**Kick-off: six-axis arc-welding robot arm**

Our customers build welding cells and fit the robot into them. They want a small floor-mounted arm whose torch cable runs inside the wrist, because cables slung outside snag on fixtures. We plan 300 a year.

**What it must do**
- Carry 6 kg, with its centre up to 150 mm beyond the tool face and 100 mm off the tool axis.
- Reach 1,446 mm from the base axis to the wrist centre, and swing at least 140° each way.
- Turn at 90°/s or more on the three main axes and 200°/s on the three wrist axes.
- Repeat within 0.1 mm.
- Know its pose after the power has been off.

**What it must fit**
- Pedestals with four M12 bolts on a 250 mm square. Some cells have no pedestal, and there it must stand on the cell's frame.
- Torch mounts with a 67 mm h8 rim, eight M4 screws and a 4 mm pin on a 59 mm circle, and a 50 mm clear way for the cable.
- Our existing cabinet, which is outside this project: six 200 V servo outputs and 24 V for brakes.
- A wire feeder that plugs in near the elbow and takes 24 V, 5 A and signals.

**Limits**
- At most 170 kg ready to stand in the cell, for 200 kg hoists.
- Shipped assembled on a 1,200 x 800 mm pallet, at most 800 mm high.
- Dust, spatter, 0 to 45 °C.
- ISO 10218-1. A power cut must not drop the arm.

**Cost:** €4,500 factory cost for the arm without its cabinet.

**Means:** our own machining, gear cutting, sheet-metal, welding, paint and assembly shops. Foundries, die casters, plastics moulders, forges, heat treaters, grinders and platers are within a day's drive, and drives and bearings come from catalogues.

# The design

**What full stretch asks of the joints**

The worst pose is the arm stretched level. The load's centre can then lie 0.26 m from the wrist centre: 90 mm to the tool face plus 150 mm, with 100 mm sideways. I allow 13 kg for the lower arm, 14 for the elbow, 7 for the forearm and 3 for the wrist, drives included.

- Shoulder (J2): an estimated 226 N m empty, plus 6 × 9.81 × 1.55 = 91, makes 317 N m.
- Elbow (J3): 6, 3, 7 and 14 kg at 0.99, 0.73, 0.5 and 0.08 m make about 125 N m.
- J4 and J5: 6 × 9.81 × 0.26 = 15 N m. The wrist's own weight makes it about 17 at J5, and the forearm's one-sided weight about 20 at J4.
- J6: 6 × 9.81 × 0.1 = 6 N m.
- Base (J1): no weight to hold, but about 48 kg m² to swing. Reaching 110°/s in 0.2 s takes 48 × 1.92 / 0.2 = 460 N m.

**One-sided links, with the load back in the middle**

A forked shoulder would hold the lower arm from both sides, but it needs a second bearing and a wider turret. I hang the arm on one side, on the reducer's own main bearings. The forearm's roll axis returns to the plane of J1, so that axis passes only 80 mm from the reducer's seat on the arm.

The forearm is also a single side beam. A fork would put more weight far out and box in the torch cable.

The links are 555 mm from J2 to J3, then a 150 mm offset and 715 mm to the wrist centre. With J2 set 160 mm forward, reach is 160 + 555 + √(150² + 715²) = 1,446 mm. The offset lifts the hollow roll axis above the J3 drive and lets the forearm fold back over the lower arm for shipping.

**Iron below the shoulder, aluminium above it**

At 300 a year, sand casting suits the large hollow links; die-casting tools would not pay at this cost aim. Base and turret are grey iron, since their weight does not load J2.

The lower arm has to be aluminium. Its casting weighs about 8 kg; the same shape in iron would add 13.5 kg at 0.28 m, or 37 N m, and take J2 to 354 N m against a rating of 340. Elbow housing, forearm and wrist body are A356 for the same reason.

About 30 kg hangs some 0.1 m to one side of the lower arm and twists it, so the beam is closed by a 7 mm inner wall with three core windows. Most cast walls have 1.5° of draft, and most machined faces carry 2 to 3 mm of stock.

**Three strong joints**

J1 must let the harness through its middle. A motor on the axis would block it, so a 750 W motor stands 105 mm to the side and drives a hollow cycloidal reducer through 35 and 175 teeth: 5 × 32.54 = 163 to 1. That gives 110°/s, 314 N m rated and 940 peak, against the 460 needed. The reducer's main bearings carry about 400 N m of tipping at rest.

J2 has a 1 kW motor and a 164 to 1 cycloidal reducer. The reducer carries 245 N m for 6,000 hours at 15 rpm, which is 245 × 3^0.3 = 340 N m at the 5 rpm I expect as a mean in welding. At start and stop it allows 612 N m, so 295 remain to accelerate about 35 kg m²: 0.23 s to full speed. The next size up would add life, but also mass, cost and a larger hub.

J3 is the same layout one size down: 750 W, 123 to 1, 190 N m rated against 125.

All six motors have brakes. At J2 the brake must hold 317 / 164 = 1.9 N m. Polyurethane buffers stop J1, J2 and J3 2° beyond each end of their ranges, and spare threads on the base take stops that narrow J1.

**A 50 mm hole through the roll axis**

A hollow reducer with a 50 mm bore would make J4 simple, but I left it out to save cost. A 150 W motor with a 20 to 1 planetary gearbox lies beside the bore instead and drives a 78-tooth ring gear with a 20-tooth pinion: 0.48 × 20 × 3.9 = 37 N m, 32 after losses, against 20.

Both gears are 42CrMo4, hardened and tempered to 300 HB before their teeth are finish-hobbed. That saves flank grinding, and no later quench distorts the teeth. The price is a thin margin: an estimated 710 MPa on the flanks at rated torque against 765 allowed, and 1,190 at peak against 1,220. Both need a full calculation before release.

The pinion's bearing sits 0.15 mm off centre in a quill, which the fitter turns to set the mesh. Play is 1.4 arcmin from 0.02 mm in the mesh and 5 / 3.9 = 1.3 from the gearbox: 2.7 arcmin, rising to about 4.5 where runout opens the mesh. A 90 x 106 x 8 crossed roller bearing carries the forearm, with about 75 N m of tilt.

**Wrist drives kept out of the cable's way**

A J5 motor on its own axis would block the reducer's bore, which the J6 lead needs. The 150 W motor therefore sits at the forearm's root, 366 mm back, and a toothed belt drives a hollow 80 to 1 strain wave unit: 22 N m against 17.

J6 has a 100 W motor beside the wrist ring, a short belt and a 50 to 1 hypoid pair round the hollow flange: 0.32 × 50 × 0.6 = 10 N m against 6. Slotted motor plates tension both belts. Shims set the hypoid mesh.

**Leads that twist, and leads that bend**

Seven leads rise through J1. A clip on the base floor and a gland on the turret hold them, so the twist spreads over about 0.6 m. Two conduits, 34 and 18 mm, then run outside the lower arm, where they can be replaced without opening a joint. The thin one serves the wire feeder's socket on the elbow. The J5 and J6 leads pass outside the torch cable's tube, and the J6 lead goes on through a fixed liner inside the spinning J5 shaft.

A lithium cell in the rear box keeps the encoders' turn counts. A capacitor bridges half an hour while the cell is changed.

**Small pieces cut from stock**

Plates, retainers and brackets are laser cut, since most need only an outline and holes. Clamps are milled acetal, which is kind to the conduits. Tubes, liner and tool flange are turned. Only the hood is moulded. Motors, reducers, bearings, seals and belts are catalogue parts.

**Building it and getting back in**

The J1 reducer goes into the turret, and the turret on to the base. The lower arm arrives with both reducer cases fitted. Its carrier is screwed on from the motor side, and then the J2 motor slides in with its input gear. The elbow follows in the same way, then the forearm with its finished wrist, and the J4 drive from behind. A motor can therefore come out without taking the links apart, once its link is propped, since the brake goes with it. Pins through J1, J2 and J3 and notches at the outer joints give the zero pose.

**Check against the brief**

- Payload: not yet shown. J2's 317 / 340 = 93% rests on estimated masses and a guessed mean of 5 rpm; weighed links and a real welding cycle must confirm it, or J2 takes the next reducer size. Held at full stretch at 15 rpm, its reducer would last only 6,000 × (245 / 317)^(10/3) = 2,500 hours. Anything hung on the elbow counts toward the 6 kg.
- Reach: met, 1,446 mm. Swing: met, 165° each way against 140.
- Speed: met; the slowest main axis gives 110°/s against 90 and the slowest wrist axis 225°/s against 200.
- Repeatability: missed where the load on J4 reverses, otherwise to be tested. J4's play alone can move a point 0.26 m off its axis by 0.3 mm when the load reverses. For 0.1 mm it may have 0.1 / 260 rad = 1.3 arcmin in all, which the gearbox alone uses up, so J4 needs a hollow reducer without play, in a wider elbow: will you bear the cost? The added weight must first be checked against the 340 − 317 = 23 N m that J2 has left. J1's gears add 0.16 / 87.5 / 32.54 × 1,446 = 0.08 mm at the wrist centre when J1's load reverses, before its reducer's play; their teeth must fit closer.
- Pose after power-off: met while the cell is good; its life at 0.3 mA has to be worked out.
- Cable way: the forearm's is cast at 50 mm with no allowance, and must be cored larger. Torch mount: met, 67 mm h8, eight M4 and a 4 mm pin on 59. Cabinet and feeder: met, six 200 V motors, 24 V brakes and a 5 A elbow socket. Pedestal: met, four M12 holes on a 250 mm square. Where there is no pedestal, a 12 mm floor plate is clamped or welded to the frame.
- Mass: met by estimate, 150 kg with the floor plate against 170; to be weighed.
- Pallet: met; folded, it stays within 900 x 500 x 650 mm, or 794 high on a 144 mm pallet.
- Dust, spatter and temperature: to be tested.
- ISO 10218-1 and power cut: brakes and stops are in place; to be tested, once the brakes' ratings are checked, at J2 against 1.9 N m. J4 to J6 have no hard stops, so the risk assessment must show whether the controller's limits are enough.
- Cost: not costed; quotes and shop hours must be summed first. Sand castings, hobbed J4 gears and catalogue drives serve it.

The thick conduit may wear early: it bends to about 50 mm radius at the elbow when folded. If its data sheet asks for more, the loop must be widened. The J6 belt is good for about 54 N, and a full peak of 25 N m at the flange would put at least 25 / 50 / 0.0076 = 66 N on it. If it strips, the brake no longer holds a load that hangs off the J6 axis, so the J6 drive's torque limit is set to the motor's rated 0.32 N m before the arm first runs. That puts 0.32 / 0.0076 = 42 N on the belt and leaves 10 N m at the flange against 6, with slower starts.

The model below still has the geared J4, the forearm's 50 mm core and J1's loose gear teeth. It can't be released until the J4 question is answered and the other two are put right.

design.py (build123d, millimetres) builds the pieces and their assembly, and ends with product, the parts list, where each made piece names the folder of its shop programs. Part 1 of 5:

FILE: design.py
"""Six-axis hollow-wrist welding arm, 6 kg at 1,446 mm, folded for shipping on its floor plate."""

import math
from functools import cache
from typing import NamedTuple

from build123d import *


# ---------------------------------------------------------------- axes and pose
PLATE_T = 12
BASE_HEIGHT = 155
TURRET_GAP = 1
SHOULDER = (160, 139)  # J2: forward of J1, above the turret's underside
ARM_LENGTH = 555  # J2 to J3
ROLL_OFFSET = 150  # J3 to J4
FOREARM_LENGTH = 715  # along J4 to the wrist centre
FLANGE_DROP = 90  # wrist centre to tool face
ARM_RISE, FOREARM_RISE = 6.7, 4  # degrees above level, as folded

# From the turret on, each link has x forward, y up and z toward the side of the lower arm.
BASE = Pos(0, 0, PLATE_T)
TURRET = BASE * Pos(0, 0, BASE_HEIGHT + TURRET_GAP) * Rot(90, 0, 0)
ARM = TURRET * Pos(*SHOULDER) * Rot(0, 0, -ARM_RISE)
ELBOW = ARM * Pos(-ARM_LENGTH, 0) * Rot(0, 0, ARM_RISE + FOREARM_RISE)
FOREARM = ELBOW * Pos(0, ROLL_OFFSET)
WRIST = FOREARM * Pos(FOREARM_LENGTH, 0)

DRAFT = 1.5  # degrees, on all castings
STOCK = 3  # cast over each machined face
LEAD_IN = 0.5
EDGE_BREAK = 0.3  # on cut edges that a hand meets
PRESS = 0.08  # on the diameter, for turned tubes
PILOT_PLAY = 0.15  # in seats too large for the boring head, round a bought unit
BEARING_NIP = 0.2  # a bearing's ring, which may be 0.12 narrow, stands this far out of its seat, so that its screws clamp the ring and not the seat's mouth
GLAND_WIDTH, GLAND_DEPTH, GLAND_LEAD_IN = 1.4, 0.8, 0.3  # the first two in cords, the lead-in in mm: an O-ring is squeezed by a fifth, and fills 70% of its gland
FACE_CORD, FACE_GROOVE = 4, 6  # O-rings under the reducers' carriers, and their grooves' width
PITCH = {3: 0.5, 4: 0.7, 5: 0.8, 6: 1, 8: 1.25, 10: 1.5, 12: 1.75}
CLEARANCE = {3: 3.4, 4: 4.5, 5: 5.5, 6: 6.6, 8: 9, 10: 11, 12: 14}
DOWEL_LENGTH, DOWEL_SUNK, LARGE_DOWEL, SMALL_DOWEL = 16, 7, 8, 6  # they clock the flanges that carry J1 to J4, whose screws carry the torque
DIAMOND_PLAY, DIAMOND_LAND = 0.06, 0.25  # a diamond pin's head is this much under its shank, and bears on two lands of this share of it: it takes up 0.14 toward the joint's axis
ZERO_HOLE, NOTCH = 8, 2  # as folded, a pin goes through both links of J1, J2 and J3, and a blade lies in the notches of J3 to J6
UP = (Align.CENTER, Align.CENTER, Align.MIN)


# ---------------------------------------------------------------- drawing aids
def near(z, x=0, y=0):
    return Plane((x, y, z), (1, 0, 0), (0, 0, 1))


def far(z, x=0, y=0):
    return Plane((x, y, z), (1, 0, 0), (0, 0, -1))


def top(y, x=0, z=0):
    return Plane((x, y, z), (1, 0, 0), (0, 1, 0))


def under(y, x=0, z=0):
    return Plane((x, y, z), (1, 0, 0), (0, -1, 0))


def front(x, y=0, z=0):
    return Plane((x, y, z), (0, 0, 1), (1, 0, 0))


def rear(x, y=0, z=0):
    return Plane((x, y, z), (0, 0, 1), (-1, 0, 0))


def polar(radius, angle, about=(0, 0)):
    return about[0] + radius * math.cos(math.radians(angle)), about[1] + radius * math.sin(math.radians(angle))


def ring(pcd, count, start=0, about=(0, 0)):
    return [polar(pcd / 2, start + 360 * k / count, about) for k in range(count)]


def oblong(x0, x1, y0, y1, r):
    """An outline is a string drawn anticlockwise round circles (x, y, r); a negative r is a hollow."""
    return list(dict.fromkeys([(x0 + r, y0 + r, r), (x1 - r, y0 + r, r), (x1 - r, y1 - r, r), (x0 + r, y1 - r, r)]))


def centred(length, width, r, at=(0, 0)):
    return oblong(at[0] - length / 2, at[0] + length / 2, at[1] - width / 2, at[1] + width / 2, r)


def both_sides(half):
    """An outline from its half at y > 0."""
    return half + [(x, -y, r) for x, y, r in reversed(half) if y]


def string(outline, inset=0):
    """For each circle of an outline: where the string meets it, the middle of its arc, and where it leaves."""
    circles = [(x, y, r - inset) for x, y, r in outline]
    normals = [math.degrees(math.atan2(b[1] - a[1], b[0] - a[0]) - math.acos((a[2] - b[2]) / math.dist(a[:2], b[:2]))) for a, b in zip(circles, circles[1:] + circles[:1])]
    arcs = []
    for (x, y, r), meets, leaves in zip(circles, normals[-1:] + normals, normals):
        sweep = (leaves - meets) % 360 if r > 0 else -((meets - leaves) % 360)
        arcs.append([polar(r, meets + sweep * part, (x, y)) for part in (0, 0.5, 1)])
    return arcs


def wire(outline, inset=0, on=Plane.XY):
    if len(outline) == 1:
        return Wire.make_circle(outline[0][2] - inset, Plane(on.from_local_coords(outline[0][:2]), on.x_dir, on.z_dir))
    arcs = [[on.from_local_coords(p) for p in arc] for arc in string(outline, inset)]
    return Wire([edge for arc, after in zip(arcs, arcs[1:] + arcs[:1]) for edge in (Edge.make_three_point_arc(*arc), Edge.make_line(arc[2], after[0]))])


def prism(outline, height, on=Plane.XY, inset=0):
    return Solid.extrude(Face(wire(outline, inset, on)), on.z_dir * height)


def slab(outline, *levels, edge=0, back_edge=0, inset=0, draft=DRAFT):
    """A drafted block along z, widest at the first of two levels or at the middle one of three; edge rounds its last end, back_edge its first."""
    widest = levels[-2]
    solid = Solid.make_loft([wire(outline, inset + abs(z - widest) * math.tan(math.radians(draft)), near(z)) for z in levels], ruled=True)
    for radius, z in ((edge, levels[-1]), (back_edge, levels[0])):
        if radius:
            solid = solid.fillet(radius, solid.edges().filter_by_position(Axis.Z, z - 0.01, z + 0.01))
    return solid


def turned(points, on=Plane.XY):
    """A profile of (radius, height) or (radius, height, corner radius) revolved about the plane's normal."""
    section = Plane(on.origin, on.x_dir, -on.y_dir)
    face = Face(Wire.make_polygon([section.from_local_coords(p[:2]) for p in points]))
    for p in points:
        if len(p) > 2:
            face = face.fillet_2d(p[2], [face.vertices().sort_by_distance(section.from_local_coords(p[:2]))[0]])
    return Solid.revolve(face, 360, Axis(on.origin, on.z_dir))


def rod(d, low, high, on=Plane.XY, at=(0, 0)):
    return Solid.make_cylinder(d / 2, high - low, Plane(on.from_local_coords((*at, low)), on.x_dir, on.z_dir))


def involute(module, teeth, backlash):
    """A 20 degree spur gear's section, with a tooth on +x."""
    pitch = module * teeth / 2
    base, root, tip = pitch * math.cos(math.radians(20)), pitch - 1.25 * module, pitch + module
    roll = lambda r: math.degrees(math.tan(a := math.acos(min(base / r, 1))) - a)
    half = lambda r: 90 / teeth - math.degrees(backlash / 2 / pitch) + roll(pitch) - roll(r)
    foot, edges = max(base, root), []
    for k in range(teeth):
        turn = 360 * k / teeth
        for side in (-1, 1):
            edges.append(Edge.make_three_point_arc(*[polar(r, turn + side * half(r)) for r in (foot, pitch, tip)]))
            if foot > root:
                edges.append(Edge.make_line(*[polar(r, turn + side * half(r)) for r in (root, foot)]))
        edges.append(Edge.make_three_point_arc(*[polar(tip, turn + side * half(tip)) for side in (-1, 0, 1)]))
        edges.append(Edge.make_three_point_arc(*[polar(root, turn + a) for a in (half(root), 180 / teeth, 360 / teeth - half(root))]))
    return Face(Wire(edges))


# ---------------------------------------------------------------- machined features; a face's normal points out of the metal
class Flat(NamedTuple):
    """A face milled inside an outline, with all metal up to this height over it taken off."""
    face: Plane
    outline: list
    height: float = 7

    def cutters(self):
        return [prism(self.outline, self.height, self.face)]


class Bore(NamedTuple):
    """A bore from a face, cast at the diameter cored; one that fits has a lead-in, and a gland in its mouth for an O-ring of this cord."""
    face: Plane
    d: float
    depth: float
    cored: float = 0
    fit: bool = False
    cord: float = 0

    def gland(self):
        return Bore(self.face, self.d + 2 * GLAND_WIDTH * self.cord, GLAND_DEPTH * self.cord)

    def lead(self):
        return GLAND_LEAD_IN if self.cord else LEAD_IN * self.fit

    def cutters(self):
        r, lead, sunk = self.d / 2, self.lead(), self.gland().depth
        mouth = [(r, -sunk - lead), (r + lead, -sunk)] if lead else [(r, 0)]
        gland = [(self.gland().d / 2, -sunk), (self.gland().d / 2, 0)] if self.cord else []
        return [turned([(0, -self.depth), (r, -self.depth), *mouth, *gland, (0, 0)], self.face)]


class Ramp(NamedTuple):
    """A 30 degree lead-in of this length in a bore's mouth, over which an O-ring slides in."""
    bore: Bore
    length: float

    def mouth(self):
        return self.bore.d / 2 + self.length * math.tan(math.radians(30))

    def cutters(self):
        return [turned([(0, -self.length), (self.bore.d / 2, -self.length), (self.mouth(), 0), (0, 0)], self.bore.face)]


class Groove(NamedTuple):
    """A ring milled into a face."""
    face: Plane
    inner: float
    outer: float
    depth: float

    def cutters(self):
        return [rod(self.outer, -self.depth, 0, self.face) - rod(self.inner, -self.depth, 0, self.face)]


class Slot(NamedTuple):
    """One straight cut of an end mill into a face: a keyway, or the notch that an axis is zeroed by."""
    face: Plane
    start: tuple
    end: tuple
    width: float
    depth: float

    def cutters(self):
        return [prism([(*at, self.width / 2) for at in (self.start, self.end)], self.depth, self.face.offset(-self.depth))]


class Holes(NamedTuple):
    """Drilled, reamed or tapped holes; seat is a spot face or counterbore (diameter, height) over the face."""
    face: Plane
    at: list
    d: float
    depth: float
    kind: str = "drilled"
    seat: tuple = ()
    fine: float = 0

    def cutters(self):
        holes = [rod(self.d, -self.depth, 0, self.face, p) for p in self.at]
        return holes + [rod(self.seat[0], 0, self.seat[1], self.face, p) for p in self.at if self.seat]


def seal_groove(face, bore):
    """For an O-ring of this bore under a flat face; the ring lies against the outer wall, where the grease presses it."""
    outer = bore + 2 * FACE_CORD
    return Groove(face, outer - 2 * FACE_GROOVE, outer, GLAND_DEPTH * FACE_CORD)


def tapped(face, at, d, depth, seat=(), fine=0):
    return Holes(face, at, d, depth, "tapped", seat, fine)


def clear(holes, face, depth, seat=()):
    """Clearance holes for the screws of these tapped ones."""
    return Holes(face, holes.at, CLEARANCE[holes.d], depth, "drilled", seat)


def dowel_holes(face, at, dowel):
    """In a casting, where the dowels are pressed in."""
    return Holes(face, at, dowel - 0.02, DOWEL_SUNK, "reamed")


def zero_notch(face, floor, angle, depth=5):
    """It runs out from the radius floor through a rim."""
    return Slot(face, polar(floor + NOTCH / 2, angle), polar(floor + 3 * NOTCH, angle), NOTCH, depth)


def cut(*features):
    add([cutter for feature in features for cutter in feature.cutters()], mode=Mode.SUBTRACT)


def cast(skin, *hollows):
    add(skin)
    for hollow in hollows:
        add(hollow, mode=Mode.SUBTRACT)


def flat_piece(outline, thickness, *holes, windows=()):
    with BuildPart() as piece:
        add(prism(outline, thickness))
        for window in windows:
            add(prism(window, thickness), mode=Mode.SUBTRACT)
        cut(*holes)
    return piece.part


def lathe_piece(outside, inside, *holes):
    with BuildPart() as piece:
        add(turned(outside + inside[::-1]))
        if holes:
            cut(*holes)
    return piece.part


# ---------------------------------------------------------------- bought drives: sizes from their data sheets
class Motor(NamedTuple):
    frame: float
    flange: float
    body: float  # stator and brake, with the flange
    cap: float  # encoder
    pilot: float
    pilot_height: float
    pcd: float
    screw: int
    shaft: float
    reach: float
    key: float
    draw: int = 0  # the thread in the shaft's end, DIN 332 D
    plug: float = 14  # how far the plugs' bodies reach past the middle


class Cycloidal(NamedTuple):
    od: float
    flange: float
    pcd: float
    screws: int
    body: float
    spigot: float  # the case's length inside the lower arm
    length: float  # flange's seat to the carrier's face
    carrier: float
    carrier_pcd: float
    carrier_screw: int
    carrier_screws: list
    dowel: int
    sleeve: float


MOTOR_1KW = Motor(100, 10, 92, 50, 95, 3, 115, 8, 22, 45, 6, 8, 30)
MOTOR_750W = Motor(80, 8, 92, 36, 70, 3, 90, 6, 19, 35, 6, 6)  # 80 mm servo frame: pilot 70 h7, shaft 19 h6
MOTOR_150W = Motor(40, 5, 80, 25, 30, 2.5, 46, 4, 8, 25, 0)  # its flange is tapped
MOTOR_100W = MOTOR_150W._replace(body=73)
KEY_DEPTH, KEY_PLAY = {5: 2.3, 6: 2.8}, 0.3  # DIN 6885: a hub's keyway by the key's width, and the room over the key
J2_UNIT = Cycloidal(133, 14, 121, 16, 110, 22, 38, 94, 69, 8, ring(69, 8, 22.5), LARGE_DOWEL, 36)
J3_UNIT = Cycloidal(115, 12, 104, 12, 92, 20, 32, 80, 54, 6, [at for k, at in enumerate(ring(54, 12)) if k % 6], SMALL_DOWEL, 28)
CARRIER_PROUD = 4
INPUT_TIP, DRAW_GRIP = 12, 30  # an input gear ends this far past its reducer's flange; what lies between its draw screw's head and the motor's shaft
INPUT_HUB = (7, 4)  # its hub's wall round the motor's shaft, and length past the shaft's end
J1_OD, J1_BODY, J1_CARRIER, J1_SLEEVE, J1_BORE = 222, 182, 176, 70, 48  # hollow cycloidal reducer, size 50C
J1_FLANGE, J1_LENGTH, J1_SLEEVE_TOP = (40, 64), 74, 78  # from the carrier's face
J1_CASE_RING, J1_CARRIER_RING, J1_DOWEL_RING, J1_GEAR_RING = ring(204, 12, 15), ring(125, 8, 22.5), ring(125, 2), ring(59, 6)
J1_GREASE_WAYS = Holes(near(J1_LENGTH), ring(82, 3, 90), 8, J1_LENGTH)
STRAIN_WAVE_HOLLOW_OD = 84  # flange diameter
STRAIN_WAVE_HOLLOW_FT = 7  # flange thickness
STRAIN_WAVE_HOLLOW_PCD = 74  # flange bolt circle
STRAIN_WAVE_HOLLOW_N = 12  # flange screws
STRAIN_WAVE_HOLLOW_HOLE = 3.5  # flange screw holes
STRAIN_WAVE_HOLLOW_BODY = 64  # body diameter below and above the flange, h7 below
STRAIN_WAVE_HOLLOW_DEPTH = 28.5  # body below the seat
STRAIN_WAVE_HOLLOW_OUTZ = 20  # output face above the seat
STRAIN_WAVE_HOLLOW_L = 56.5  # length of the hollow shaft, which is the length over all
STRAIN_WAVE_HOLLOW_BORE = 19  # free bore for cables
STRAIN_WAVE_HOLLOW_SHAFT = 24  # shaft diameter at the output
STRAIN_WAVE_HOLLOW_OUTD = 54  # output face diameter
STRAIN_WAVE_HOLLOW_PROUD = 4  # the output stands this far out of the body, h7
STRAIN_WAVE_HOLLOW_OPCD = 40  # output bolt circle
STRAIN_WAVE_HOLLOW_ON = 12  # output threads
STRAIN_WAVE_HOLLOW_OM = 3  # output thread
STRAIN_WAVE_HOLLOW_IND = 32  # input end diameter, h7
STRAIN_WAVE_HOLLOW_IPCD = 25.5  # input bolt circle
STRAIN_WAVE_HOLLOW_IM = 3  # input threads, six, for a pulley or rotor
WAVE_IN, WAVE_TURN = STRAIN_WAVE_HOLLOW_L - STRAIN_WAVE_HOLLOW_OUTZ - 1, 15
WAVE_RING, WAVE_OUT_RING = ring(STRAIN_WAVE_HOLLOW_PCD, STRAIN_WAVE_HOLLOW_N, WAVE_TURN), ring(STRAIN_WAVE_HOLLOW_OPCD, STRAIN_WAVE_HOLLOW_ON, WAVE_TURN)
WAVE_IN_RING = ring(STRAIN_WAVE_HOLLOW_IPCD, 6)
NEEDLE_BEARING_BORE = 14  # shaft diameter, inside the needles
NEEDLE_BEARING_OD = 20  # outside diameter, once pressed in
NEEDLE_BEARING_L = 16  # width
NEEDLE_BEARING_NEEDLE = 2.5  # needle diameter
NEEDLE_BEARING_N = 15  # needles
NEEDLE_BEARING_WALL = 0.5  # cup wall
ROLL_BEARING, FLANGE_BEARING, PINION_BEARING = (90, 106, 8), (60, 76, 8), (8, 22, 11)  # bore, outside, width
TUBE_SEAL, HUB_SEAL, WAY_SEAL = (45, 62, 8), (80, 90, 5), (54, 65, 7)
GEARBOX_D, GEARBOX_LENGTH, GEARBOX_FLANGE, GEARBOX_SHAFT, GEARBOX_REACH = 40, 56, 8, 13, 30
GEARBOX_RING = ring(62, 4, 45)
COUPLING_D, COUPLING_LENGTH, J4_KEY = 30, 56, (5, 25, 3)  # both keys to DIN 6885: side, length, depth in the shaft
MODULE, BACKLASH, J4_BACKLASH = 1.25, 0.08, 0.01  # on each gear; at J1 the reducer divides it by 32
J1_MODULE, J1_TEETH, J4_TEETH = 1, (35, 175), (20, 78)
J1_CENTRES, J4_CENTRES = J1_MODULE * sum(J1_TEETH) / 2, MODULE * sum(J4_TEETH) / 2
J1_BUFFER, ARM_BUFFER = (44, 24), (36, 17)  # polyurethane on a steel core, for one sunk M12 screw: diameter, length
J2_STOP_RADIUS, J3_STOP_RADIUS = 86, 80  # a buffer in the lower arm meets a cast horn at each end of J2 and of J3
STOP_HORN, HORN_RUN, HORN_TOP, OVERRUN = 10, 10, 81, 2  # a horn's half width, the degrees that it spans and its height; degrees from a range's end to the stop
J2_BACK, J2_FORWARD, J3_FOLD, J3_OPEN = 85, 150, 8, 176  # from upright; between lower arm and forearm


class Horn(NamedTuple):
    """The stop of a range that ends at this angle, anticlockwise (1) or clockwise (-1)."""
    radius: float
    end: float
    way: int
    about: tuple = (0, 0)

    def angle(self, share=0.5):
        touch = 2 * math.degrees(math.asin((STOP_HORN + ARM_BUFFER[0] / 2) / 2 / self.radius))
        return self.end + self.way * (OVERRUN + touch + share * HORN_RUN)

    def middle(self):
        return polar(self.radius, self.angle(), self.about)

    def outline(self, grown=0):
        return [(*polar(self.radius, angle, self.about), STOP_HORN + grown) for angle in sorted(map(self.angle, (0, 1)))]

    def solids(self, low, high):
        """The lug between these levels, and the horn on it as cast."""
        lug = self.outline(2.5) + [(*polar(self.radius / 2, self.angle(), self.about), 22)]
        return [slab(lug, *low, high, edge=5), slab(self.outline(), 50, HORN_TOP + 2)]

    def top(self):
        return Flat(near(HORN_TOP), self.outline(4), 3)


# ---------------------------------------------------------------- floor plate and base
FOOT_PITCH, FOOT_R, FOOT_T = 250, 22, 11
FEET = [(x * FOOT_PITCH / 2, y * FOOT_PITCH / 2) for x, y in ((1, -1), (1, 1), (-1, 1), (-1, -1))]
PLATE_OUTLINE = oblong(-219, 181, -203, 203, 20)
PLATE_HOLES = tapped(near(PLATE_T), FEET, 12, PLATE_T)


def make_floor_plate():
    return flat_piece(PLATE_OUTLINE, PLATE_T, PLATE_HOLES)


DRUM_R, DRUM_WALL, BASE_WALL = 144, 13, 8
DECK, DECK_T, TUBE_SEAT = 92, 20, 10  # the reducer stands on the sunken deck, through which its drain is drilled
DECK_UNDER = DECK - DECK_T - 2  # as cast
BOX_REAR, BOX_FRONT, BOX_HALF, BOX_TOP, STOP_PAD = -262, -153, 147, 112, 140
BOX_OUTLINE = both_sides([(-110, 70, 14), (BOX_FRONT + 12, 106, -12), (BOX_FRONT - 18, BOX_HALF - 18, 18), (BOX_REAR + 7, BOX_HALF - 12, 12)])
NECK_PLAN = both_sides([(-70, 90, 26), (-117, 117, -25), (-150, 74, 18), (-194, 46, 16)])
FOOT_OUTLINE = both_sides([(*FEET[1], FOOT_R), (75, 166, -36), (0, 0.5, DRUM_R - 2), (-75, 166, -36), (*FEET[2], FOOT_R), (-170, 112, FOOT_R)])
SOLE_OPENING = 170
REAR_WINDOW = oblong(22, 92, -118, 118, 12)  # height, width
BASE_SOLE = Flat(far(0), oblong(-280, 160, -160, 160, 10))
BASE_RIM = Flat(near(BASE_HEIGHT), [(0, 0, 155)])
BASE_REAR = Flat(rear(BOX_REAR), oblong(-15, 125, -160, 160, 10), 30)
BASE_LID_SEAT = Flat(near(BOX_TOP - 2), oblong(-280, -242, -160, 160, 10))
BASE_STOP_PAD = Flat(near(STOP_PAD), oblong(-220, -149, -65, 65, 10))
BASE_SEAT = Bore(near(DECK + 5), J1_CARRIER + PILOT_PLAY, 5, fit=True)
BASE_SEAT_FACE = Flat(BASE_SEAT.face, [(0, 0, 104)])
BASE_SEAL_GROOVE = seal_groove(near(DECK), 100)
BASE_TUBE_BORE = Bore(near(DECK), TUBE_SEAL[0], TUBE_SEAT, fit=True)
BASE_TUBE_FACE = Flat(far(DECK - TUBE_SEAT), [(0, 0, 28)], DECK - TUBE_SEAT - DECK_UNDER + 2)
BASE_CARRIER_HOLES = Holes(far(DECK - DECK_T), J1_CARRIER_RING, CLEARANCE[10], DECK_T, seat=(18, 4))
BASE_TOOLING_HOLES = Holes(near(DECK + 5), ring(152, 4, 45), CLEARANCE[6], DECK + 5 - DECK_UNDER)  # the reducer covers them
# Grease that is pumped in at the turret's roof drives the old down through the reducer, into a gallery inside the carrier's O-ring, and out at a plug in the drum's far side
DRAIN_D, DRAIN_RADIUS, DRAIN_HEIGHT, DRAIN_PLUG_PROUD = 9, 40, 80, 1.5
BASE_GALLERY = Groove(near(DECK), 66, 90, 3)
BASE_DRAIN = tapped(top(DRUM_R - 1, 0, DRAIN_HEIGHT), [(0, 0)], 10, 13, fine=1)
BASE_DRAIN_WAY = Holes(BASE_DRAIN.face, BASE_DRAIN.at, DRAIN_D, BASE_DRAIN.face.origin.Y - DRAIN_RADIUS + 5)
BASE_DRAIN_WELL = Holes(near(DECK), [(0, DRAIN_RADIUS)], DRAIN_D - 1, DECK - DRAIN_HEIGHT)
EARTH_AT, EARTH_BOSS = (-68, 0), (16, 10)  # diameter and height of the earth boss under the deck, whose spot face is kept free of paint
BASE_EARTH_HOLE = tapped(far(DECK_UNDER - EARTH_BOSS[1] + STOCK), [EARTH_AT], 4, 10, (20, STOCK + 1))
BASE_FOOT_HOLES = clear(PLATE_HOLES, near(FOOT_T), FOOT_T, (27, 6))
BASE_LID_HOLES = tapped(BASE_LID_SEAT.face, [(BOX_REAR + 5, y) for y in (-118, 0, 118)], 4, 10)
BASE_PANEL_HOLES = tapped(BASE_REAR.face, [(z, y) for z in (14, 99) for y in (-130, -45, 45, 130)], 4, 10)
BASE_STOP_HOLE = tapped(BASE_STOP_PAD.face, [(-172, 0)], 12, 20)
BASE_DOWEL_HOLES = dowel_holes(near(DECK), J1_DOWEL_RING, LARGE_DOWEL)  # a round dowel places the carrier, and a diamond pin clocks it
BASE_FOOT_PINS = Holes(near(FOOT_T + 2), [(-145, y) for y in (-134, 134)], 6, FOOT_T + 2, "reamed")  # for the pins that place it in a cell
SLING_RADIUS, J1_ZERO_ANGLE = 128, 125
BASE_ZERO_HOLE = Holes(BASE_RIM.face, [polar(SLING_RADIUS, J1_ZERO_ANGLE)], ZERO_HOLE, 12, "reamed")
# The seven leads through J1 as they lie packed, 26.5 over all: diameter, and the radius and angle of the middle. In the tube and the gland they lie wider apart
HARNESS = {"power trunk": (12, 7.3, 80), "J2 encoder": (6, 10.3, 21), "J2 power": (9, 8.8, -24), "user": (8, 9.3, -81), "J1 power": (9, 8.8, -137), "encoder trunk": (9, 8.8, 161), "J1 encoder": (6, 2.1, -87)}
HARNESS_SPREAD = 1.35
HARNESS_AT = (-105, -36)  # where a rubber-lined P-clip squeezes them on the floor
P_CLIP_D = 25  # diameter of the cable, pipe or hose that it holds
P_CLIP_W = 15  # width of the steel band
P_CLIP_T = 1  # thickness of the band
P_CLIP_LINER = 1.8  # thickness of the rubber under the band
P_CLIP_BEND = 1.5  # inner radius of the upper leg's bend
P_CLIP_HOLE = 6.4  # screw hole
P_CLIP_HX = 18.5  # from the bundle's axis to the screw
P_CLIP_END = 26.0  # from the bundle's axis to the legs' end
P_CLIP_RUN = 9.45  # straight rubber on the lower leg
P_CLIP_ARC = 302  # how far the rubber goes round the loop
P_CLIP_WIDE = 17.4  # width over the rubber
BASE_CLAMP_HOLE = Holes(far(3.5, HARNESS_AT[0], HARNESS_AT[1] + P_CLIP_HX), [(0, 0)], CLEARANCE[6], BASE_WALL - 3.5, seat=(12, 3.5))
BASE_SPARE_HOLES = tapped(BASE_STOP_PAD.face, [(-190, -38), (-168, -38), (-190, 38), (-168, 38)], 8, 14)  # for stops that narrow J1's range


@cache
def base_skin():
    low = -STOCK
    with BuildPart() as skin:
        add(turned([(0, low), (DRUM_R, low), (DRUM_R - 3, BASE_HEIGHT + STOCK), (0, BASE_HEIGHT + STOCK)]))
        add(slab(FOOT_OUTLINE, low, FOOT_T + 2, edge=2.5))
        skirt = turned([(100, 5), (164, 5), (164, FOOT_T + 1.5), (DRUM_R - 0.5, FOOT_T + 3, 18), (DRUM_R - 3, 50), (100, 50)])
        add(skirt & slab(FOOT_OUTLINE, low, 60, inset=3))
        add(slab(BOX_OUTLINE, low, BOX_TOP, edge=5))
        add(slab(NECK_PLAN, low, STOP_PAD - 6, edge=8))
        add(slab(oblong(-205, -152, -50, 50, 10), BOX_TOP, STOP_PAD + STOCK))
    return skin.part


@cache
def base_well():
    """The cup that the J1 reducer stands in."""
    inside = DRUM_R - 3 - DRUM_WALL
    boss = slab([(*polar(r, J1_ZERO_ANGLE), 9.5) for r in (SLING_RADIUS, DRUM_R)], DECK - 5, BASE_HEIGHT + 6)
    return turned([(0, DECK + 8), (95, DECK + 8), (98, DECK - 2, 3), (inside - 2, DECK - 2, 6), (inside, BASE_HEIGHT + 5), (0, BASE_HEIGHT + 5)]) - boss


@cache
def base_room():
    with BuildPart() as room:
        add(slab([(0, 0, DRUM_R - DRUM_WALL)], BASE_WALL, DECK_UNDER, edge=5, back_edge=5))
        add(slab(oblong(BOX_REAR + BASE_WALL, BOX_FRONT - BASE_WALL, BASE_WALL - BOX_HALF, BOX_HALF - BASE_WALL, 12), BASE_WALL, BOX_TOP - BASE_WALL, edge=4, back_edge=4, draft=0))
        add(slab(oblong(-180, -100, -76, 76, 10), BASE_WALL, DECK_UNDER + 6, edge=4))
        add(slab(oblong(-200, -150, -56, 56, 12), 40, STOP_PAD - 20, edge=5))
        add(rod(SOLE_OPENING, -STOCK - 1, 20))
        add(prism(REAR_WINDOW, 30, rear(BOX_REAR + 20)))
        add(rod(EARTH_BOSS[0], DECK_UNDER - EARTH_BOSS[1], DECK_UNDER + 1, at=EARTH_AT), mode=Mode.SUBTRACT)
    return room.part


def make_base():
    with BuildPart() as base:
        cast(base_skin(), base_well(), base_room())
        cut(BASE_SOLE, BASE_TUBE_FACE, BASE_CARRIER_HOLES, BASE_TOOLING_HOLES, BASE_CLAMP_HOLE, BASE_EARTH_HOLE)
        cut(BASE_RIM, BASE_ZERO_HOLE, BASE_SEAT_FACE, BASE_SEAT, BASE_SEAL_GROOVE, BASE_DOWEL_HOLES, BASE_TUBE_BORE, BASE_FOOT_HOLES, BASE_FOOT_PINS)
        cut(BASE_LID_SEAT, BASE_LID_HOLES, BASE_STOP_PAD, BASE_STOP_HOLE, BASE_SPARE_HOLES)
        cut(BASE_REAR, BASE_PANEL_HOLES)
        cut(BASE_GALLERY, BASE_DRAIN_WELL, BASE_DRAIN_WAY, BASE_DRAIN)
        add(turned([(0, 0), (0, -0.3 * DRAIN_D), (DRAIN_D / 2, 0)], BASE_DRAIN.face.offset(-BASE_DRAIN_WAY.depth)), mode=Mode.SUBTRACT)  # the drill's point
    return base.part


SHEET_T, GASKET_T, GASKET_FITTED = 2, 1.5, 1.25
LID_OUTLINE = oblong(BOX_REAR - 5, -243, -143, 143, 3)  # it lies on the closed roof and overhangs the joint of the connector plate
LID_HOLES = clear(BASE_LID_HOLES, near(SHEET_T), SHEET_T)
PANEL_OUTLINE = oblong(6, 107, -141, 141, 5)  # the panel and all on it
SOCKET_THREAD, SOCKETS = 25, [(57, -58), (74.5, 18), (39.5, 18)]  # power, encoders, user
POWER_FLANGE, POWER_CUTOUT, POWER_PITCH = (43, 113, 4), (36, 86), (32, 103)  # heavy-duty bulkhead housing, size 16B
POWER_SCREWS = [(x * POWER_PITCH[0] / 2, y * POWER_PITCH[1] / 2) for x in (-1, 1) for y in (-1, 1)]
POWER_HOLES = Holes(near(SHEET_T), [(SOCKETS[0][0] + x, SOCKETS[0][1] + y) for x, y in POWER_SCREWS], CLEARANCE[4], SHEET_T)
BOARD_AT, BOARD_OUTLINE, BOARD_PLUG, BOARD_T, STANDOFF = (57, 67), oblong(-31, 31, -28, 28, 2), (18, 14), 1.6, 8
BOARD_HOLES = Holes(near(BOARD_T), [(x, y) for x in (-26.5, 26.5) for y in (-23.5, 23.5)], 3.2, BOARD_T)
HOLDER_PEGS = Holes(near(BOARD_T), [(-23.25, -1), (23.25, -13)], 2.65, BOARD_T)
EARTH_STUD = Holes(near(SHEET_T), [(28, -86)], 4, SHEET_T)
PANEL_HOLES = [
    clear(BASE_PANEL_HOLES, near(SHEET_T), SHEET_T),
    Holes(near(SHEET_T), SOCKETS[1:], SOCKET_THREAD + 0.3, SHEET_T),
    Holes(near(SHEET_T), [(BOARD_AT[0] + x, BOARD_AT[1] + y) for x, y in BOARD_HOLES.at], 4.2, SHEET_T),
]
GASKET_HOLES = clear(BASE_PANEL_HOLES, near(GASKET_T), GASKET_T)


def make_box_lid():
    return flat_piece(LID_OUTLINE, SHEET_T, LID_HOLES)


def make_connector_plate():
    return flat_piece(PANEL_OUTLINE, SHEET_T, *PANEL_HOLES, POWER_HOLES, EARTH_STUD, windows=[centred(*POWER_CUTOUT, 2, SOCKETS[0])])


def make_gasket():
    return flat_piece(PANEL_OUTLINE, GASKET_T, GASKET_HOLES, windows=[REAR_WINDOW])


def make_battery_board():
    return flat_piece(BOARD_OUTLINE, BOARD_T, BOARD_HOLES, HOLDER_PEGS)


J1_TUBE = (40, TUBE_SEAL[0], 54, 3, 120)  # bore, outside, collar, its height, length over it


def j1_tube_profiles():
    """Outside and inside, from the top down: the seal runs on the long land, and the short one is pressed into the deck."""
    bore, outside, collar, height, length = J1_TUBE
    land, fit, seat = outside / 2 - 0.02, (outside + PRESS) / 2, BASE_TUBE_BORE.depth
    return ([(land - 0.6, length), (land, length - 2), (land, seat + 1), (fit, seat), (fit, 0), (collar / 2, 0), (collar / 2, -height)],
            [(bore / 2 + LEAD_IN, length), (bore / 2, length - LEAD_IN), (bore / 2, LEAD_IN - height), (bore / 2 + LEAD_IN, -height)])


def make_j1_tube():
    return lathe_piece(*j1_tube_profiles())


J1_GEAR_WIDTH, J1_GEAR_RECESS = 12, 3  # the J1 gears
J1_GEAR_HOLES = Holes(near(J1_GEAR_WIDTH), J1_GEAR_RING, CLEARANCE[5], J1_GEAR_WIDTH)
J1_PINION_WIDTH, J1_PINION_HUB, J1_PINION_LENGTH = 13, 31, 26
J1_PINION_DROP = 31  # from the motor's flange to the pinion's lower face; the shaft's end passes beside the reducer's case
J1_PINION_SCREW = tapped(top(J1_PINION_HUB / 2, 0, 20), [(0, 0)], 4, 7)


def make_j1_gear():
    with BuildPart() as gear:
        extrude(involute(J1_MODULE, J1_TEETH[1], BACKLASH), J1_GEAR_WIDTH, dir=(0, 0, 1))
        cut(Bore(far(0), J1_SLEEVE, J1_GEAR_RECESS, fit=True), Bore(far(0), J1_BORE, J1_GEAR_WIDTH), J1_GEAR_HOLES)
    return gear.part


def make_j1_pinion():
    shaft, key = MOTOR_750W.shaft, MOTOR_750W.key
    with BuildPart() as pinion:
        extrude(involute(J1_MODULE, J1_TEETH[0], BACKLASH), J1_PINION_WIDTH, dir=(0, 0, 1))
        Cylinder(J1_PINION_HUB / 2, J1_PINION_LENGTH, align=UP)
        cut(Bore(near(J1_PINION_LENGTH), shaft, J1_PINION_LENGTH, fit=True), J1_PINION_SCREW)
        Box(shaft / 2 + KEY_DEPTH[key], key, J1_PINION_LENGTH, align=(Align.MIN, Align.CENTER, Align.MIN), mode=Mode.SUBTRACT)
    return pinion.part


# ---------------------------------------------------------------- turret, parted on z = 0
DISC_R, DISC_T, DOME_TOP, GEAR_ROOM = 141, 18, 42, 31
ARM_FACE = 80  # both reducers' flanges seat on the lower arm here
TURRET_FACE, J2_PAD, J2_WALL, J2_BARREL_R = ARM_FACE - J2_UNIT.flange - 1, -12, 16, 62
J2_SEAT = ARM_FACE - J2_UNIT.length
J2_HORNS = [Horn(J2_STOP_RADIUS, 90 + J2_BACK, 1, SHOULDER), Horn(J2_STOP_RADIUS, 90 - J2_FORWARD, -1, SHOULDER)]
TURRET_SOLE = Flat(under(0), [(0, 0, DISC_R + 3)])
TURRET_PILOT = Bore(under(0), J1_BODY + PILOT_PLAY, J1_LENGTH - J1_FLANGE[1] + J1_GEAR_WIDTH + 3, cored=J1_BODY - 6, fit=True, cord=2)  # it runs on past the centre gear
TURRET_CASE_HOLES = tapped(under(0), J1_CASE_RING, 8, 14)
TURRET_PLATEAU = Flat(top(DOME_TOP), oblong(-56, 46, -50, J1_CENTRES + 54, 10))
TURRET_SEAL_BORE = Bore(top(DOME_TOP), TUBE_SEAL[1], TUBE_SEAL[2], fit=True)
TURRET_TUBE_BORE = Bore(top(DOME_TOP - TUBE_SEAL[2]), J1_BORE, 5)
J1_MOTOR_PILOT = Bore(top(DOME_TOP, 0, -J1_CENTRES), MOTOR_750W.pilot, 4, fit=True, cord=1.5)
J1_PINION_BORE = Bore(J1_MOTOR_PILOT.face.offset(-4), 40, MOTOR_750W.reach - 4 + 1.5)
J1_MOTOR_HOLES = tapped(J1_MOTOR_PILOT.face, ring(MOTOR_750W.pcd, 4, 45), 6, 10.5)
J1_GREASE = tapped(top(DOME_TOP), [(-42, -32), (-42, 26)], 10, 13, fine=1)  # inlet and vent
CAP_SCREWS = tapped(top(DOME_TOP), ring(72, 4, 45), 4, 7)
BRACKET_SEAT = Flat(top(DISC_T - 2), oblong(-155, -113, -29, 29, 6), 12)
BRACKET_SCREWS = tapped(BRACKET_SEAT.face, [(-128, -19), (-128, 19)], 6, 10)
SLING_SEAT = DISC_T - 1  # spot-faced for the collars of DIN 580 M8 eyebolts
TURRET_SLING_HOLES = tapped(under(0), [polar(SLING_RADIUS, a) for a in (-140, -59, -48, 48, 59, 140)], 8, SLING_SEAT + 4)
TURRET_SLING_SEATS = [Bore(top(SLING_SEAT + 6, x, z), 22, 6) for x, z in TURRET_SLING_HOLES.at]
TURRET_ZERO_HOLE = Holes(under(0), [polar(SLING_RADIUS, -J1_ZERO_ANGLE)], ZERO_HOLE, DISC_T + 4, "reamed")
J2_ZERO_HOLE = Holes(near(HORN_TOP), [J2_HORNS[0].middle()], ZERO_HOLE, HORN_TOP + 10, "reamed")
TURRET_NEAR = Flat(near(TURRET_FACE, *SHOULDER), [(0, 0, 70)], 14)
J2_RECESS = Bore(TURRET_NEAR.face, J2_UNIT.body + 2, TURRET_FACE - J2_SEAT - 3, cored=J2_UNIT.body - 6)
J2_CARRIER_SEAT = Bore(near(J2_SEAT + 3, *SHOULDER), J2_UNIT.carrier, 3, fit=True)
J2_SEAL_GROOVE = seal_groove(near(J2_SEAT, *SHOULDER), 84)
J2_SLEEVE_BORE = Bore(near(J2_SEAT, *SHOULDER), J2_UNIT.sleeve + 4, J2_WALL + 4)
TURRET_FAR = Flat(far(J2_PAD, *SHOULDER), oblong(-66, 66, -53, 66, 10), 30)
J2_MOTOR_PILOT = Bore(TURRET_FAR.face, MOTOR_1KW.pilot, 5, cored=MOTOR_1KW.pilot - 6, fit=True, cord=1.5)
J2_MOTOR_HOLES = tapped(TURRET_FAR.face, ring(MOTOR_1KW.pcd, 4, 45), 8, 16)
J2_CARRIER_HOLES = Holes(far(J2_SEAT - J2_WALL, *SHOULDER), J2_UNIT.carrier_screws, CLEARANCE[8], J2_WALL, seat=(15, 4))
J2_PIN_HOLE = dowel_holes(J2_SLEEVE_BORE.face, ring(J2_UNIT.carrier_pcd, 1), J2_UNIT.dowel)  # the seat centres the carrier, and one diamond pin clocks it
J2_GREASE = tapped(top(SHOULDER[1] + J2_BARREL_R, SHOULDER[0], 16), [(0, 0)], 10, 19, (16, 6), fine=1)
TURRET_NECK = [(12, 14, 139, -66, 80), (32, 34, 160, -48, 69), (56, 52, 188, -30, 64), (92, 70, 208, -14, 61), (130, 90, 216, -9, 58), (165, 118, 200, -8, 55)]  # y, x from and to, z from and to
TURRET_POCKET = [(90, 60, 10), (146, 46, 10), (156, 56, 10), (98, 78, 10)]


@cache
def turret_skin():
    x, y = SHOULDER
    with BuildPart() as skin:
        add(slab([(x, y, J2_BARREL_R + 1.8)], J2_PAD - STOCK, 0, TURRET_FACE + STOCK))
        add(slab(oblong(x - 53, x + 53, y - 53, y + 53, 15), J2_PAD - STOCK, 0, 24, edge=12))  # J2 motor's pad
        add(slab(oblong(x - 15, x + 15, y + 50, y + J2_BARREL_R + 3, 3), -3, 0, 38, edge=2))  # pad of the grease plug
        add([solid for horn in J2_HORNS for solid in horn.solids((-5, 0), TURRET_FACE - 2)])
        add(Solid.make_loft([neck_section(*row) for row in TURRET_NECK]))
        disc = turned([(0, -8), (DISC_R, -8), (DISC_R, DISC_T - 1, 3), (110, DISC_T + 4, 10), (103, DOME_TOP + 1, 12), (0, DOME_TOP + 12)], top(0))
        add(disc & slab(oblong(-200, 200, -6, DOME_TOP + 5.5, 5), -150, 0, 150, draft=1.1))
        add(slab(oblong(-49, 49, 8, DOME_TOP + 5, 10), 0, -J1_CENTRES - 43, edge=4, draft=1.1))  # J1 motor's pad
        add(slab([(153, -7, 6), (171, -5, 8), (160, 18, 16), (138, 32, 14), (124, 14, 6), (141, -2, -5.5)], -15, 0, 15, edge=3, back_edge=3))  # J1's stop lug
    return skin.part


def neck_section(y, x0, x1, z0, z1, fullness=3):
    """A rounded level section that is widest on the parting."""
    halves, middle, half = [], (x0 + x1) / 2, (x1 - x0) / 2
    for z in (z0, z1):
        turns = [math.radians(a) for a in (8, 25, 50, 75, 90, 105, 130, 155, 172)]
        rises = [math.sin(t) ** (2 / fullness) for t in turns]
        points = [(middle + (half - 0.05 * abs(z) * r) * math.copysign(abs(math.cos(t)) ** (2 / fullness), math.cos(t)), y, z * r) for t, r in zip(turns, rises)]
        halves.append(Edge.make_spline([(x1, y, 0), *points, (x0, y, 0)], [(-0.015 * abs(z), 0, 0.27 * z), (-0.015 * abs(z), 0, -0.27 * z)], parameters=list(range(11)), scale=False))
    return Wire(halves)


@cache
def turret_recess():
    return slab([(*SHOULDER, J2_RECESS.cored / 2)], TURRET_FACE + 5, J2_SEAT + 6)


@cache
def turret_rooms():
    """The J1 gear chamber, the chamber of the J2 motor's shaft, and the pocket in the neck's far side."""
    r = TURRET_PILOT.cored / 2
    bosses = [rod(16, GEAR_ROOM - 5 - DOME_TOP, 0, J1_MOTOR_HOLES.face, at) for at in J1_MOTOR_HOLES.at if at[1] < 0]  # they keep the motor's inner screws out of the grease
    return (turned([(0, -10), (r, -10), (r, GEAR_ROOM, 5), (0, GEAR_ROOM)], top(0)).cut(*bosses),
            slab([(*SHOULDER, J2_MOTOR_PILOT.cored / 2)], J2_PAD - 5, J2_SEAT - J2_WALL - 2),
            slab(TURRET_POCKET, -60, 46, edge=4))


def make_turret():
    with BuildPart() as turret:
        cast(turret_skin(), turret_recess(), *turret_rooms())
        cut(TURRET_SOLE, TURRET_PILOT, TURRET_CASE_HOLES, TURRET_SLING_HOLES, TURRET_ZERO_HOLE)
        cut(TURRET_PLATEAU, TURRET_SEAL_BORE, TURRET_TUBE_BORE, J1_MOTOR_PILOT, J1_PINION_BORE, J1_MOTOR_HOLES, J1_GREASE, CAP_SCREWS)
        cut(BRACKET_SEAT, BRACKET_SCREWS, J2_GREASE, *TURRET_SLING_SEATS)
        cut(TURRET_NEAR, J2_RECESS, J2_CARRIER_SEAT, J2_SEAL_GROOVE, J2_SLEEVE_BORE, J2_PIN_HOLE, *[horn.top() for horn in J2_HORNS], J2_ZERO_HOLE)
        cut(TURRET_FAR, J2_MOTOR_PILOT, J2_MOTOR_HOLES, J2_CARRIER_HOLES)
    return turret.part


# The cap shuts the J1 tube's mouth, and carries the gland that grips the harness on the turret
CAP_FLANGE, CAP_BODY, CAP_THREAD = (80, 4), (62, 17), (50, 1.5)  # diameter and height; diameter and pitch
CAP_HOLES = clear(CAP_SCREWS, near(CAP_FLANGE[1]), CAP_FLANGE[1])


def harness_cap_profiles():
    """Outside and inside, from the top down."""
    (flange, step), (body, height), bore = CAP_FLANGE, CAP_BODY, CAP_THREAD[0] / 2
    return [(body / 2 - LEAD_IN, height), (body / 2, height - LEAD_IN), (body / 2, step), (flange / 2, step), (flange / 2, 0)], [(bore, height), (bore, 0)]


def make_harness_cap():
    return lathe_piece(*harness_cap_profiles(), CAP_HOLES)


# A conduit clamp is two like halves; the thick conduit lies on y = 0.
THICK_CONDUIT, THIN_CONDUIT, THIN_AT = 34, 18, -35
NIP = 0.6  # every clamp is this much smaller than its conduit
CLAMP_WIDTH, CLAMP_HALF, CLAMP_SCREWS = 20, 23, [(0, 21.5), (0, -21.5)]
CLAMP_OUTLINE = oblong(0, 2 * CLAMP_HALF, -42, 27, 2)
CLAMP_HOLES = Holes(near(CLAMP_HALF), CLAMP_SCREWS, CLEARANCE[4], CLAMP_HALF)
BRACKET_T, BRACKET_CLAMP = 5, -141
BRACKET_OUTLINE = both_sides([(-119, 22, 5), (-137, 22, 5), (-179, 7, 5)])
BRACKET_HOLES = clear(BRACKET_SCREWS, near(BRACKET_T), BRACKET_T)
BRACKET_CLAMP_HOLES = tapped(near(BRACKET_T), [(BRACKET_CLAMP + y, 0) for _, y in CLAMP_SCREWS], 4, BRACKET_T)


def make_clamp_half():
    with BuildPart() as half:
        add(prism(CLAMP_OUTLINE, CLAMP_WIDTH, rear(CLAMP_WIDTH / 2)))
        split(bisect_by=near(CLAMP_HALF), keep=Keep.BOTTOM)
        add([rod(d - NIP, -20, 20, front(0, y, CLAMP_HALF)) for d, y in ((THICK_CONDUIT, 0), (THIN_CONDUIT, THIN_AT))], mode=Mode.SUBTRACT)
        cut(CLAMP_HOLES)
    return half.part


def make_conduit_bracket():
    return flat_piece(BRACKET_OUTLINE, BRACKET_T, BRACKET_HOLES, BRACKET_CLAMP_HOLES)


# ---------------------------------------------------------------- lower arm, from the shoulder toward -x
ARM_PARTING, ARM_OUTER, ARM_SLOPE, WAIST_AT, WAIST_R = 108, 149, 1.6, -330, 900  # the outer face steps out toward the elbow by this slope
ARM_BARRELS = [(0, 67.5, 140), (-ARM_LENGTH, 62.5, 150)]  # the hubs stand out of the beam's flanks: place, radius, height
ARM_INNER_WALL, ARM_WINDOWS = 7, [[(-170, 0, 18)], oblong(-340, -271, -4, 30.5, 8), [(-410, 0, 18)]]  # the wall closes the beam against twist; its core is held by the windows
LUG_FACE, LUG_T, LUG_EYE = 141, 8, (-298, 50)
CLAMPS = [(-193, 160), (-457, 166)]  # along the arm, and the height of the pad
ARM_HUBS = [Flat(far(ARM_FACE, x), [(0, 0, unit.od / 2 + 11)], 3.5) for x, unit in ((0, J2_UNIT), (-ARM_LENGTH, J3_UNIT))]
ARM_BORES = [Bore(hub.face, unit.body + PILOT_PLAY * (unit is J2_UNIT), unit.spigot + 2, cored=unit.body - 6, fit=True, cord=1.5) for hub, unit in zip(ARM_HUBS, (J2_UNIT, J3_UNIT))]
ARM_CASE_HOLES = [tapped(hub.face, ring(unit.pcd, unit.screws, 180 / unit.screws), 5, 16) for hub, unit in zip(ARM_HUBS, (J2_UNIT, J3_UNIT))]
J3_HORNS = [Horn(J3_STOP_RADIUS, -J3_FOLD, 1), Horn(J3_STOP_RADIUS, -J3_OPEN, -1)]
J3_HOME_ANGLE, FOLD = 55, ARM_RISE + FOREARM_RISE

ARM_STOP_HOLES = tapped(far(ARM_FACE + 5), [(-J2_STOP_RADIUS, 0), (J3_STOP_RADIUS - ARM_LENGTH, 0)], 12, 18, (ARM_BUFFER[0] + 1, 7))
ARM_ZERO_HOLES = Holes(far(ARM_FACE + 3), [polar(J2_STOP_RADIUS, -J2_HORNS[0].angle() - ARM_RISE), polar(J3_STOP_RADIUS, -J3_HORNS[0].angle() - FOLD, (-ARM_LENGTH, 0))], ZERO_HOLE, 10, "reamed")
ARM_NOTCH = zero_notch(ARM_HUBS[1].face, 59.5, -J3_HOME_ANGLE - FOLD)
ARM_PADS = [Flat(near(z, x), oblong(-22, 22, -45, 42, 8), 5) for x, z in CLAMPS]
ARM_CLAMP_HOLES = [tapped(pad.face, CLAMP_SCREWS, 4, 12) for pad in ARM_PADS]
ARM_LUG_SEAT = Flat(near(LUG_FACE), oblong(-340, -262, 15, 60, 8), 20)
ARM_LUG_HOLES = tapped(ARM_LUG_SEAT.face, [(-327, 25), (-284, 25)], 6, 15)
ARM_TOOLING_HOLES = Holes(ARM_LUG_SEAT.face, ARM_LUG_HOLES.at, 5, 44)  # the lug's tap drill runs through, for screws that hold the casting on the mill
ARM_GREASE = [tapped(near(z), [(x, 0)], 10, 12, (16, 6), fine=1) for x, z in ((24, 139), (-ARM_LENGTH - 12, 146))]


def arm_outline(shoulder, waist, elbow):
    return both_sides([(0, 0, shoulder), (WAIST_AT, waist + WAIST_R, -WAIST_R), (-ARM_LENGTH, 0, elbow)])


@cache
def arm_skin():
    outer = Plane(Pos(0, 0, ARM_OUTER) * Rot(0, ARM_SLOPE, 0))
    sections = [(arm_outline(66.5, 39.5, 61.5), near(ARM_FACE + 3)), (arm_outline(67, 40, 62), near(ARM_PARTING)), (arm_outline(63, 39, 58), near(128)), (arm_outline(56, 33, 46), outer)]
    body = Solid.make_loft([wire(outline, 0, plane) for outline, plane in sections], ruled=True)
    body = body.fillet(20, body.edges().filter_by_position(Axis.Z, 127.9, 128.1).filter_by(lambda e: e.bounding_box().size.Z < 0.1))
    body = body.fillet(5, body.faces().sort_by(Axis.Z)[-1].edges())
    with BuildPart() as skin:
        add(body)
        for x, r in ((0, 66), (-ARM_LENGTH, 61)):
            add(slab([(x, 0, r)], ARM_FACE + 6, ARM_FACE - STOCK))
        for x, r, height in ARM_BARRELS:
            add(slab([(x, 0, r)], ARM_FACE + 4, ARM_PARTING, height, edge=6))
        for x, z in CLAMPS:
            add(slab(oblong(x - 14, x + 14, -35, 32, 5), ARM_PARTING, z + 2))
        add(slab(oblong(-338, -266, 10, 39, 10), ARM_PARTING, LUG_FACE + STOCK))
    return skin.part


@cache
def arm_pockets():
    """The pockets in the outer face, each round its boss."""
    shoulder = slab([(0, 0, 47), (-128, 2, 26)], ARM_OUTER + 12, 114, edge=5, draft=4)
    shoulder -= shoulder_boss()
    elbow = slab([(-ARM_LENGTH, 0, 36), (-500, 0, 25)], ARM_OUTER + 24, 122, edge=5, draft=4) - slab([(-ARM_LENGTH - 25, 0, 48)], 120, 148, edge=3, draft=12)
    return shoulder, elbow


def shoulder_boss():
    boss = Solid.make_loft([wire([(-8, 0, 72)], 0, near(112)), wire([(22, 0, 56)], 0, near(141))], ruled=True)
    return boss.fillet(4, boss.faces().sort_by(Axis.Z)[-1].edges())


@cache
def arm_rooms():
    """The beam's hollow with its windows in the inner side, and the reducers' bores as cast with the hollows of the bosses."""
    low = ARM_FACE + 3 + ARM_INNER_WALL
    with BuildPart() as channel:
        add(slab(both_sides([(-148, 0, 38), (WAIST_AT, 31 + WAIST_R, -WAIST_R), (-417, 0, 35)]), low, 105, edge=5, draft=0.5))
        add(slab(oblong(-452, -348, -30, 30, 12), low, 151, edge=8, draft=3))
        add(slab(oblong(-380, -226, -29, 12, 12), low, 149, edge=8, draft=3))
        add(slab(oblong(-258, -166, -30, 30, 12), low, 141, edge=8, draft=3))
        add([prism(window, low - ARM_FACE + 6, near(ARM_FACE - 5)) for window in ARM_WINDOWS])
    hubs = []
    for bore, shift, r, height in zip(ARM_BORES, (3, -11), (31, 21), (129, 136)):
        x, floor = bore.face.origin.X, ARM_FACE + bore.depth + 1
        hubs.append(slab([(x, 0, bore.cored / 2)], ARM_FACE - 5, floor) + slab([(x + shift, 0, r + 8)], floor - 2, height, edge=3, draft=14))
    return channel.part, *hubs


def make_lower_arm():
    with BuildPart() as arm:
        cast(arm_skin(), *arm_pockets(), *arm_rooms())
        cut(*ARM_HUBS, *ARM_BORES, *ARM_CASE_HOLES, ARM_STOP_HOLES, ARM_ZERO_HOLES, ARM_NOTCH)
        cut(*ARM_PADS, *ARM_CLAMP_HOLES, ARM_LUG_SEAT, ARM_LUG_HOLES, ARM_TOOLING_HOLES, *ARM_GREASE)
    return arm.part


LUG_OUTLINE = [(-327, 25, 8), (-277, 25, 8), (*LUG_EYE, 15), (-326, 49, -11)]
LUG_HOLES = [clear(ARM_LUG_HOLES, near(LUG_T), LUG_T), Holes(near(LUG_T), [LUG_EYE], 14, LUG_T)]


def make_lifting_lug():
    return flat_piece(LUG_OUTLINE, LUG_T, *LUG_HOLES)


# ---------------------------------------------------------------- elbow housing, about J3, parted on z = 0
BARREL_R, BARREL_REAR, BARREL_MOUTH = 63, 58, 248
ROLL_SEAT = BARREL_MOUTH - ROLL_BEARING[2]
BULKHEAD, QUILL_SEAT = (180, 192), 172  # the wall between the room of the leads and the J4 gears' grease room, and the face of the quill's boss on it
SIDE_FACE, SIDE_COVER_T, ELBOW_TOP = 94, 6, ROLL_OFFSET + BARREL_R
ELBOW_FACE, J3_PAD, J3_WALL, J3_HUB_R, J3_MOTOR_TURN = ARM_FACE - J3_UNIT.flange - 1, -8, 14, 55, 30
J3_SEAT = ARM_FACE - J3_UNIT.length
NECK_OUTLINE = [(0, 0, J3_HUB_R), (196, 90, 34), (196, 130, 30), (90, 120, 28), (54, 70, 28), (-2, 81, -24)]
SIDE_OUTLINE = [(62, 81, 8), (197, 81, 8), (197, 193, 8), (88, 193, 8), (62, 178, 8)]
SIDE_WINDOW = oblong(76, 176, 92, 180, 14)
GEAR_BULGE = [(180, -5, 4), (235, -5, 4), (235, 55, 4), (199, 91, 3), (180, 90, 4)]  # forward, and toward the cover: the side box slopes down to the barrel
BULGE_OUTLINE = [(176, 79.5, 6), (212, 79.5, 6), (232.5, 104, 6), (232.5, ROLL_OFFSET + 36, 6), (176, ROLL_OFFSET + 36, 6)]
ELBOW_NEAR = Flat(near(ELBOW_FACE), [(0, 0, 66), (33, 48, 22)], 12)
J3_RECESS = Bore(ELBOW_NEAR.face, J3_UNIT.body + 2, ELBOW_FACE - J3_SEAT - 3, cored=J3_UNIT.body - 6)
J3_CARRIER_SEAT = Bore(near(J3_SEAT + 3), J3_UNIT.carrier, 3, fit=True)
J3_SEAL_GROOVE = seal_groove(near(J3_SEAT), 68)
J3_SLEEVE_BORE = Bore(near(J3_SEAT), J3_UNIT.sleeve + 4, J3_WALL + 4)
J3_PIN_HOLE = dowel_holes(J3_SLEEVE_BORE.face, ring(J3_UNIT.carrier_pcd, 1), J3_UNIT.dowel)  # the seat centres the carrier, and one diamond pin clocks it
J3_ZERO_HOLE = Holes(near(HORN_TOP), [J3_HORNS[0].middle()], ZERO_HOLE, HORN_TOP - J3_PAD + STOCK, "reamed")
HOME_SCREWS, HOME_RISE = [(0, -4), (0, 4)], 6
HOME_FACES = [Plane(Rot(0, 0, J3_HOME_ANGLE) * Pos(BARREL_R, 0, ELBOW_FACE)), near(BARREL_R + 3, 239, ROLL_OFFSET + HOME_RISE)]  # J3, J4
HOME_PAD = Flat(HOME_FACES[1], oblong(-7, 20, -22, 22, 6), 5)
HOME_HOLES = [tapped(face, HOME_SCREWS, 3, depth) for face, depth in zip(HOME_FACES, (6, 4))]
ELBOW_SIDE = Flat(near(SIDE_FACE), oblong(40, 220, 62, 214, 10), 6)
ELBOW_COVER_HOLES = tapped(ELBOW_SIDE.face, [(67, 84), (193, 84), (190, 188), (67, 178)], 4, 9)
ELBOW_FAR = Flat(far(J3_PAD), [(0, 0, 60)], 20)
J3_MOTOR_PILOT = Bore(ELBOW_FAR.face, MOTOR_750W.pilot, 5, cored=MOTOR_750W.pilot - 6, fit=True, cord=1.5)
J3_MOTOR_HOLES = tapped(ELBOW_FAR.face, ring(MOTOR_750W.pcd, 4, 45 - J3_MOTOR_TURN), 6, 14)
J3_CHAMBER = Bore(ELBOW_FAR.face.offset(-J3_MOTOR_PILOT.depth), MOTOR_750W.pilot - 2, J3_SEAT - J3_WALL - J3_PAD - J3_MOTOR_PILOT.depth, cored=J3_MOTOR_PILOT.cored)
J3_CARRIER_HOLES = Holes(far(J3_SEAT - J3_WALL), J3_UNIT.carrier_screws, CLEARANCE[6], J3_WALL)
J3_GREASE = tapped(rear(-48, -20, 20), [(0, 0)], 10, 27, (16, 8), fine=1)
GLAND_THREAD = 25
J3_LEAD_HOLE = tapped(far(-46), [(135, -72)], GLAND_THREAD, 8, (33, 6), fine=1.5)
ELBOW_MOUTH = Flat(front(BARREL_MOUTH - BEARING_NIP, ROLL_OFFSET), [(0, 0, BARREL_R + 6)])
ROLL_BORE = Bore(ELBOW_MOUTH.face, ROLL_BEARING[1], ROLL_BEARING[2] - BEARING_NIP, cored=95, fit=True)  # H7
ROLL_THROAT = Bore(front(ROLL_SEAT, ROLL_OFFSET), 101, ROLL_SEAT - BULKHEAD[1], cored=ROLL_BORE.cored)
HUB_SEAL_SEAT = Bore(front(BULKHEAD[1], ROLL_OFFSET), HUB_SEAL[1], HUB_SEAL[2], cored=76, fit=True)
HUB_BORE = Bore(HUB_SEAL_SEAT.face.offset(-HUB_SEAL[2]), HUB_SEAL[0] + 2, BULKHEAD[1] - BULKHEAD[0] - HUB_SEAL[2], cored=HUB_SEAL_SEAT.cored)
ROLL_HOLES = tapped(ELBOW_MOUTH.face, ring(115, 12, 15), 4, 9)
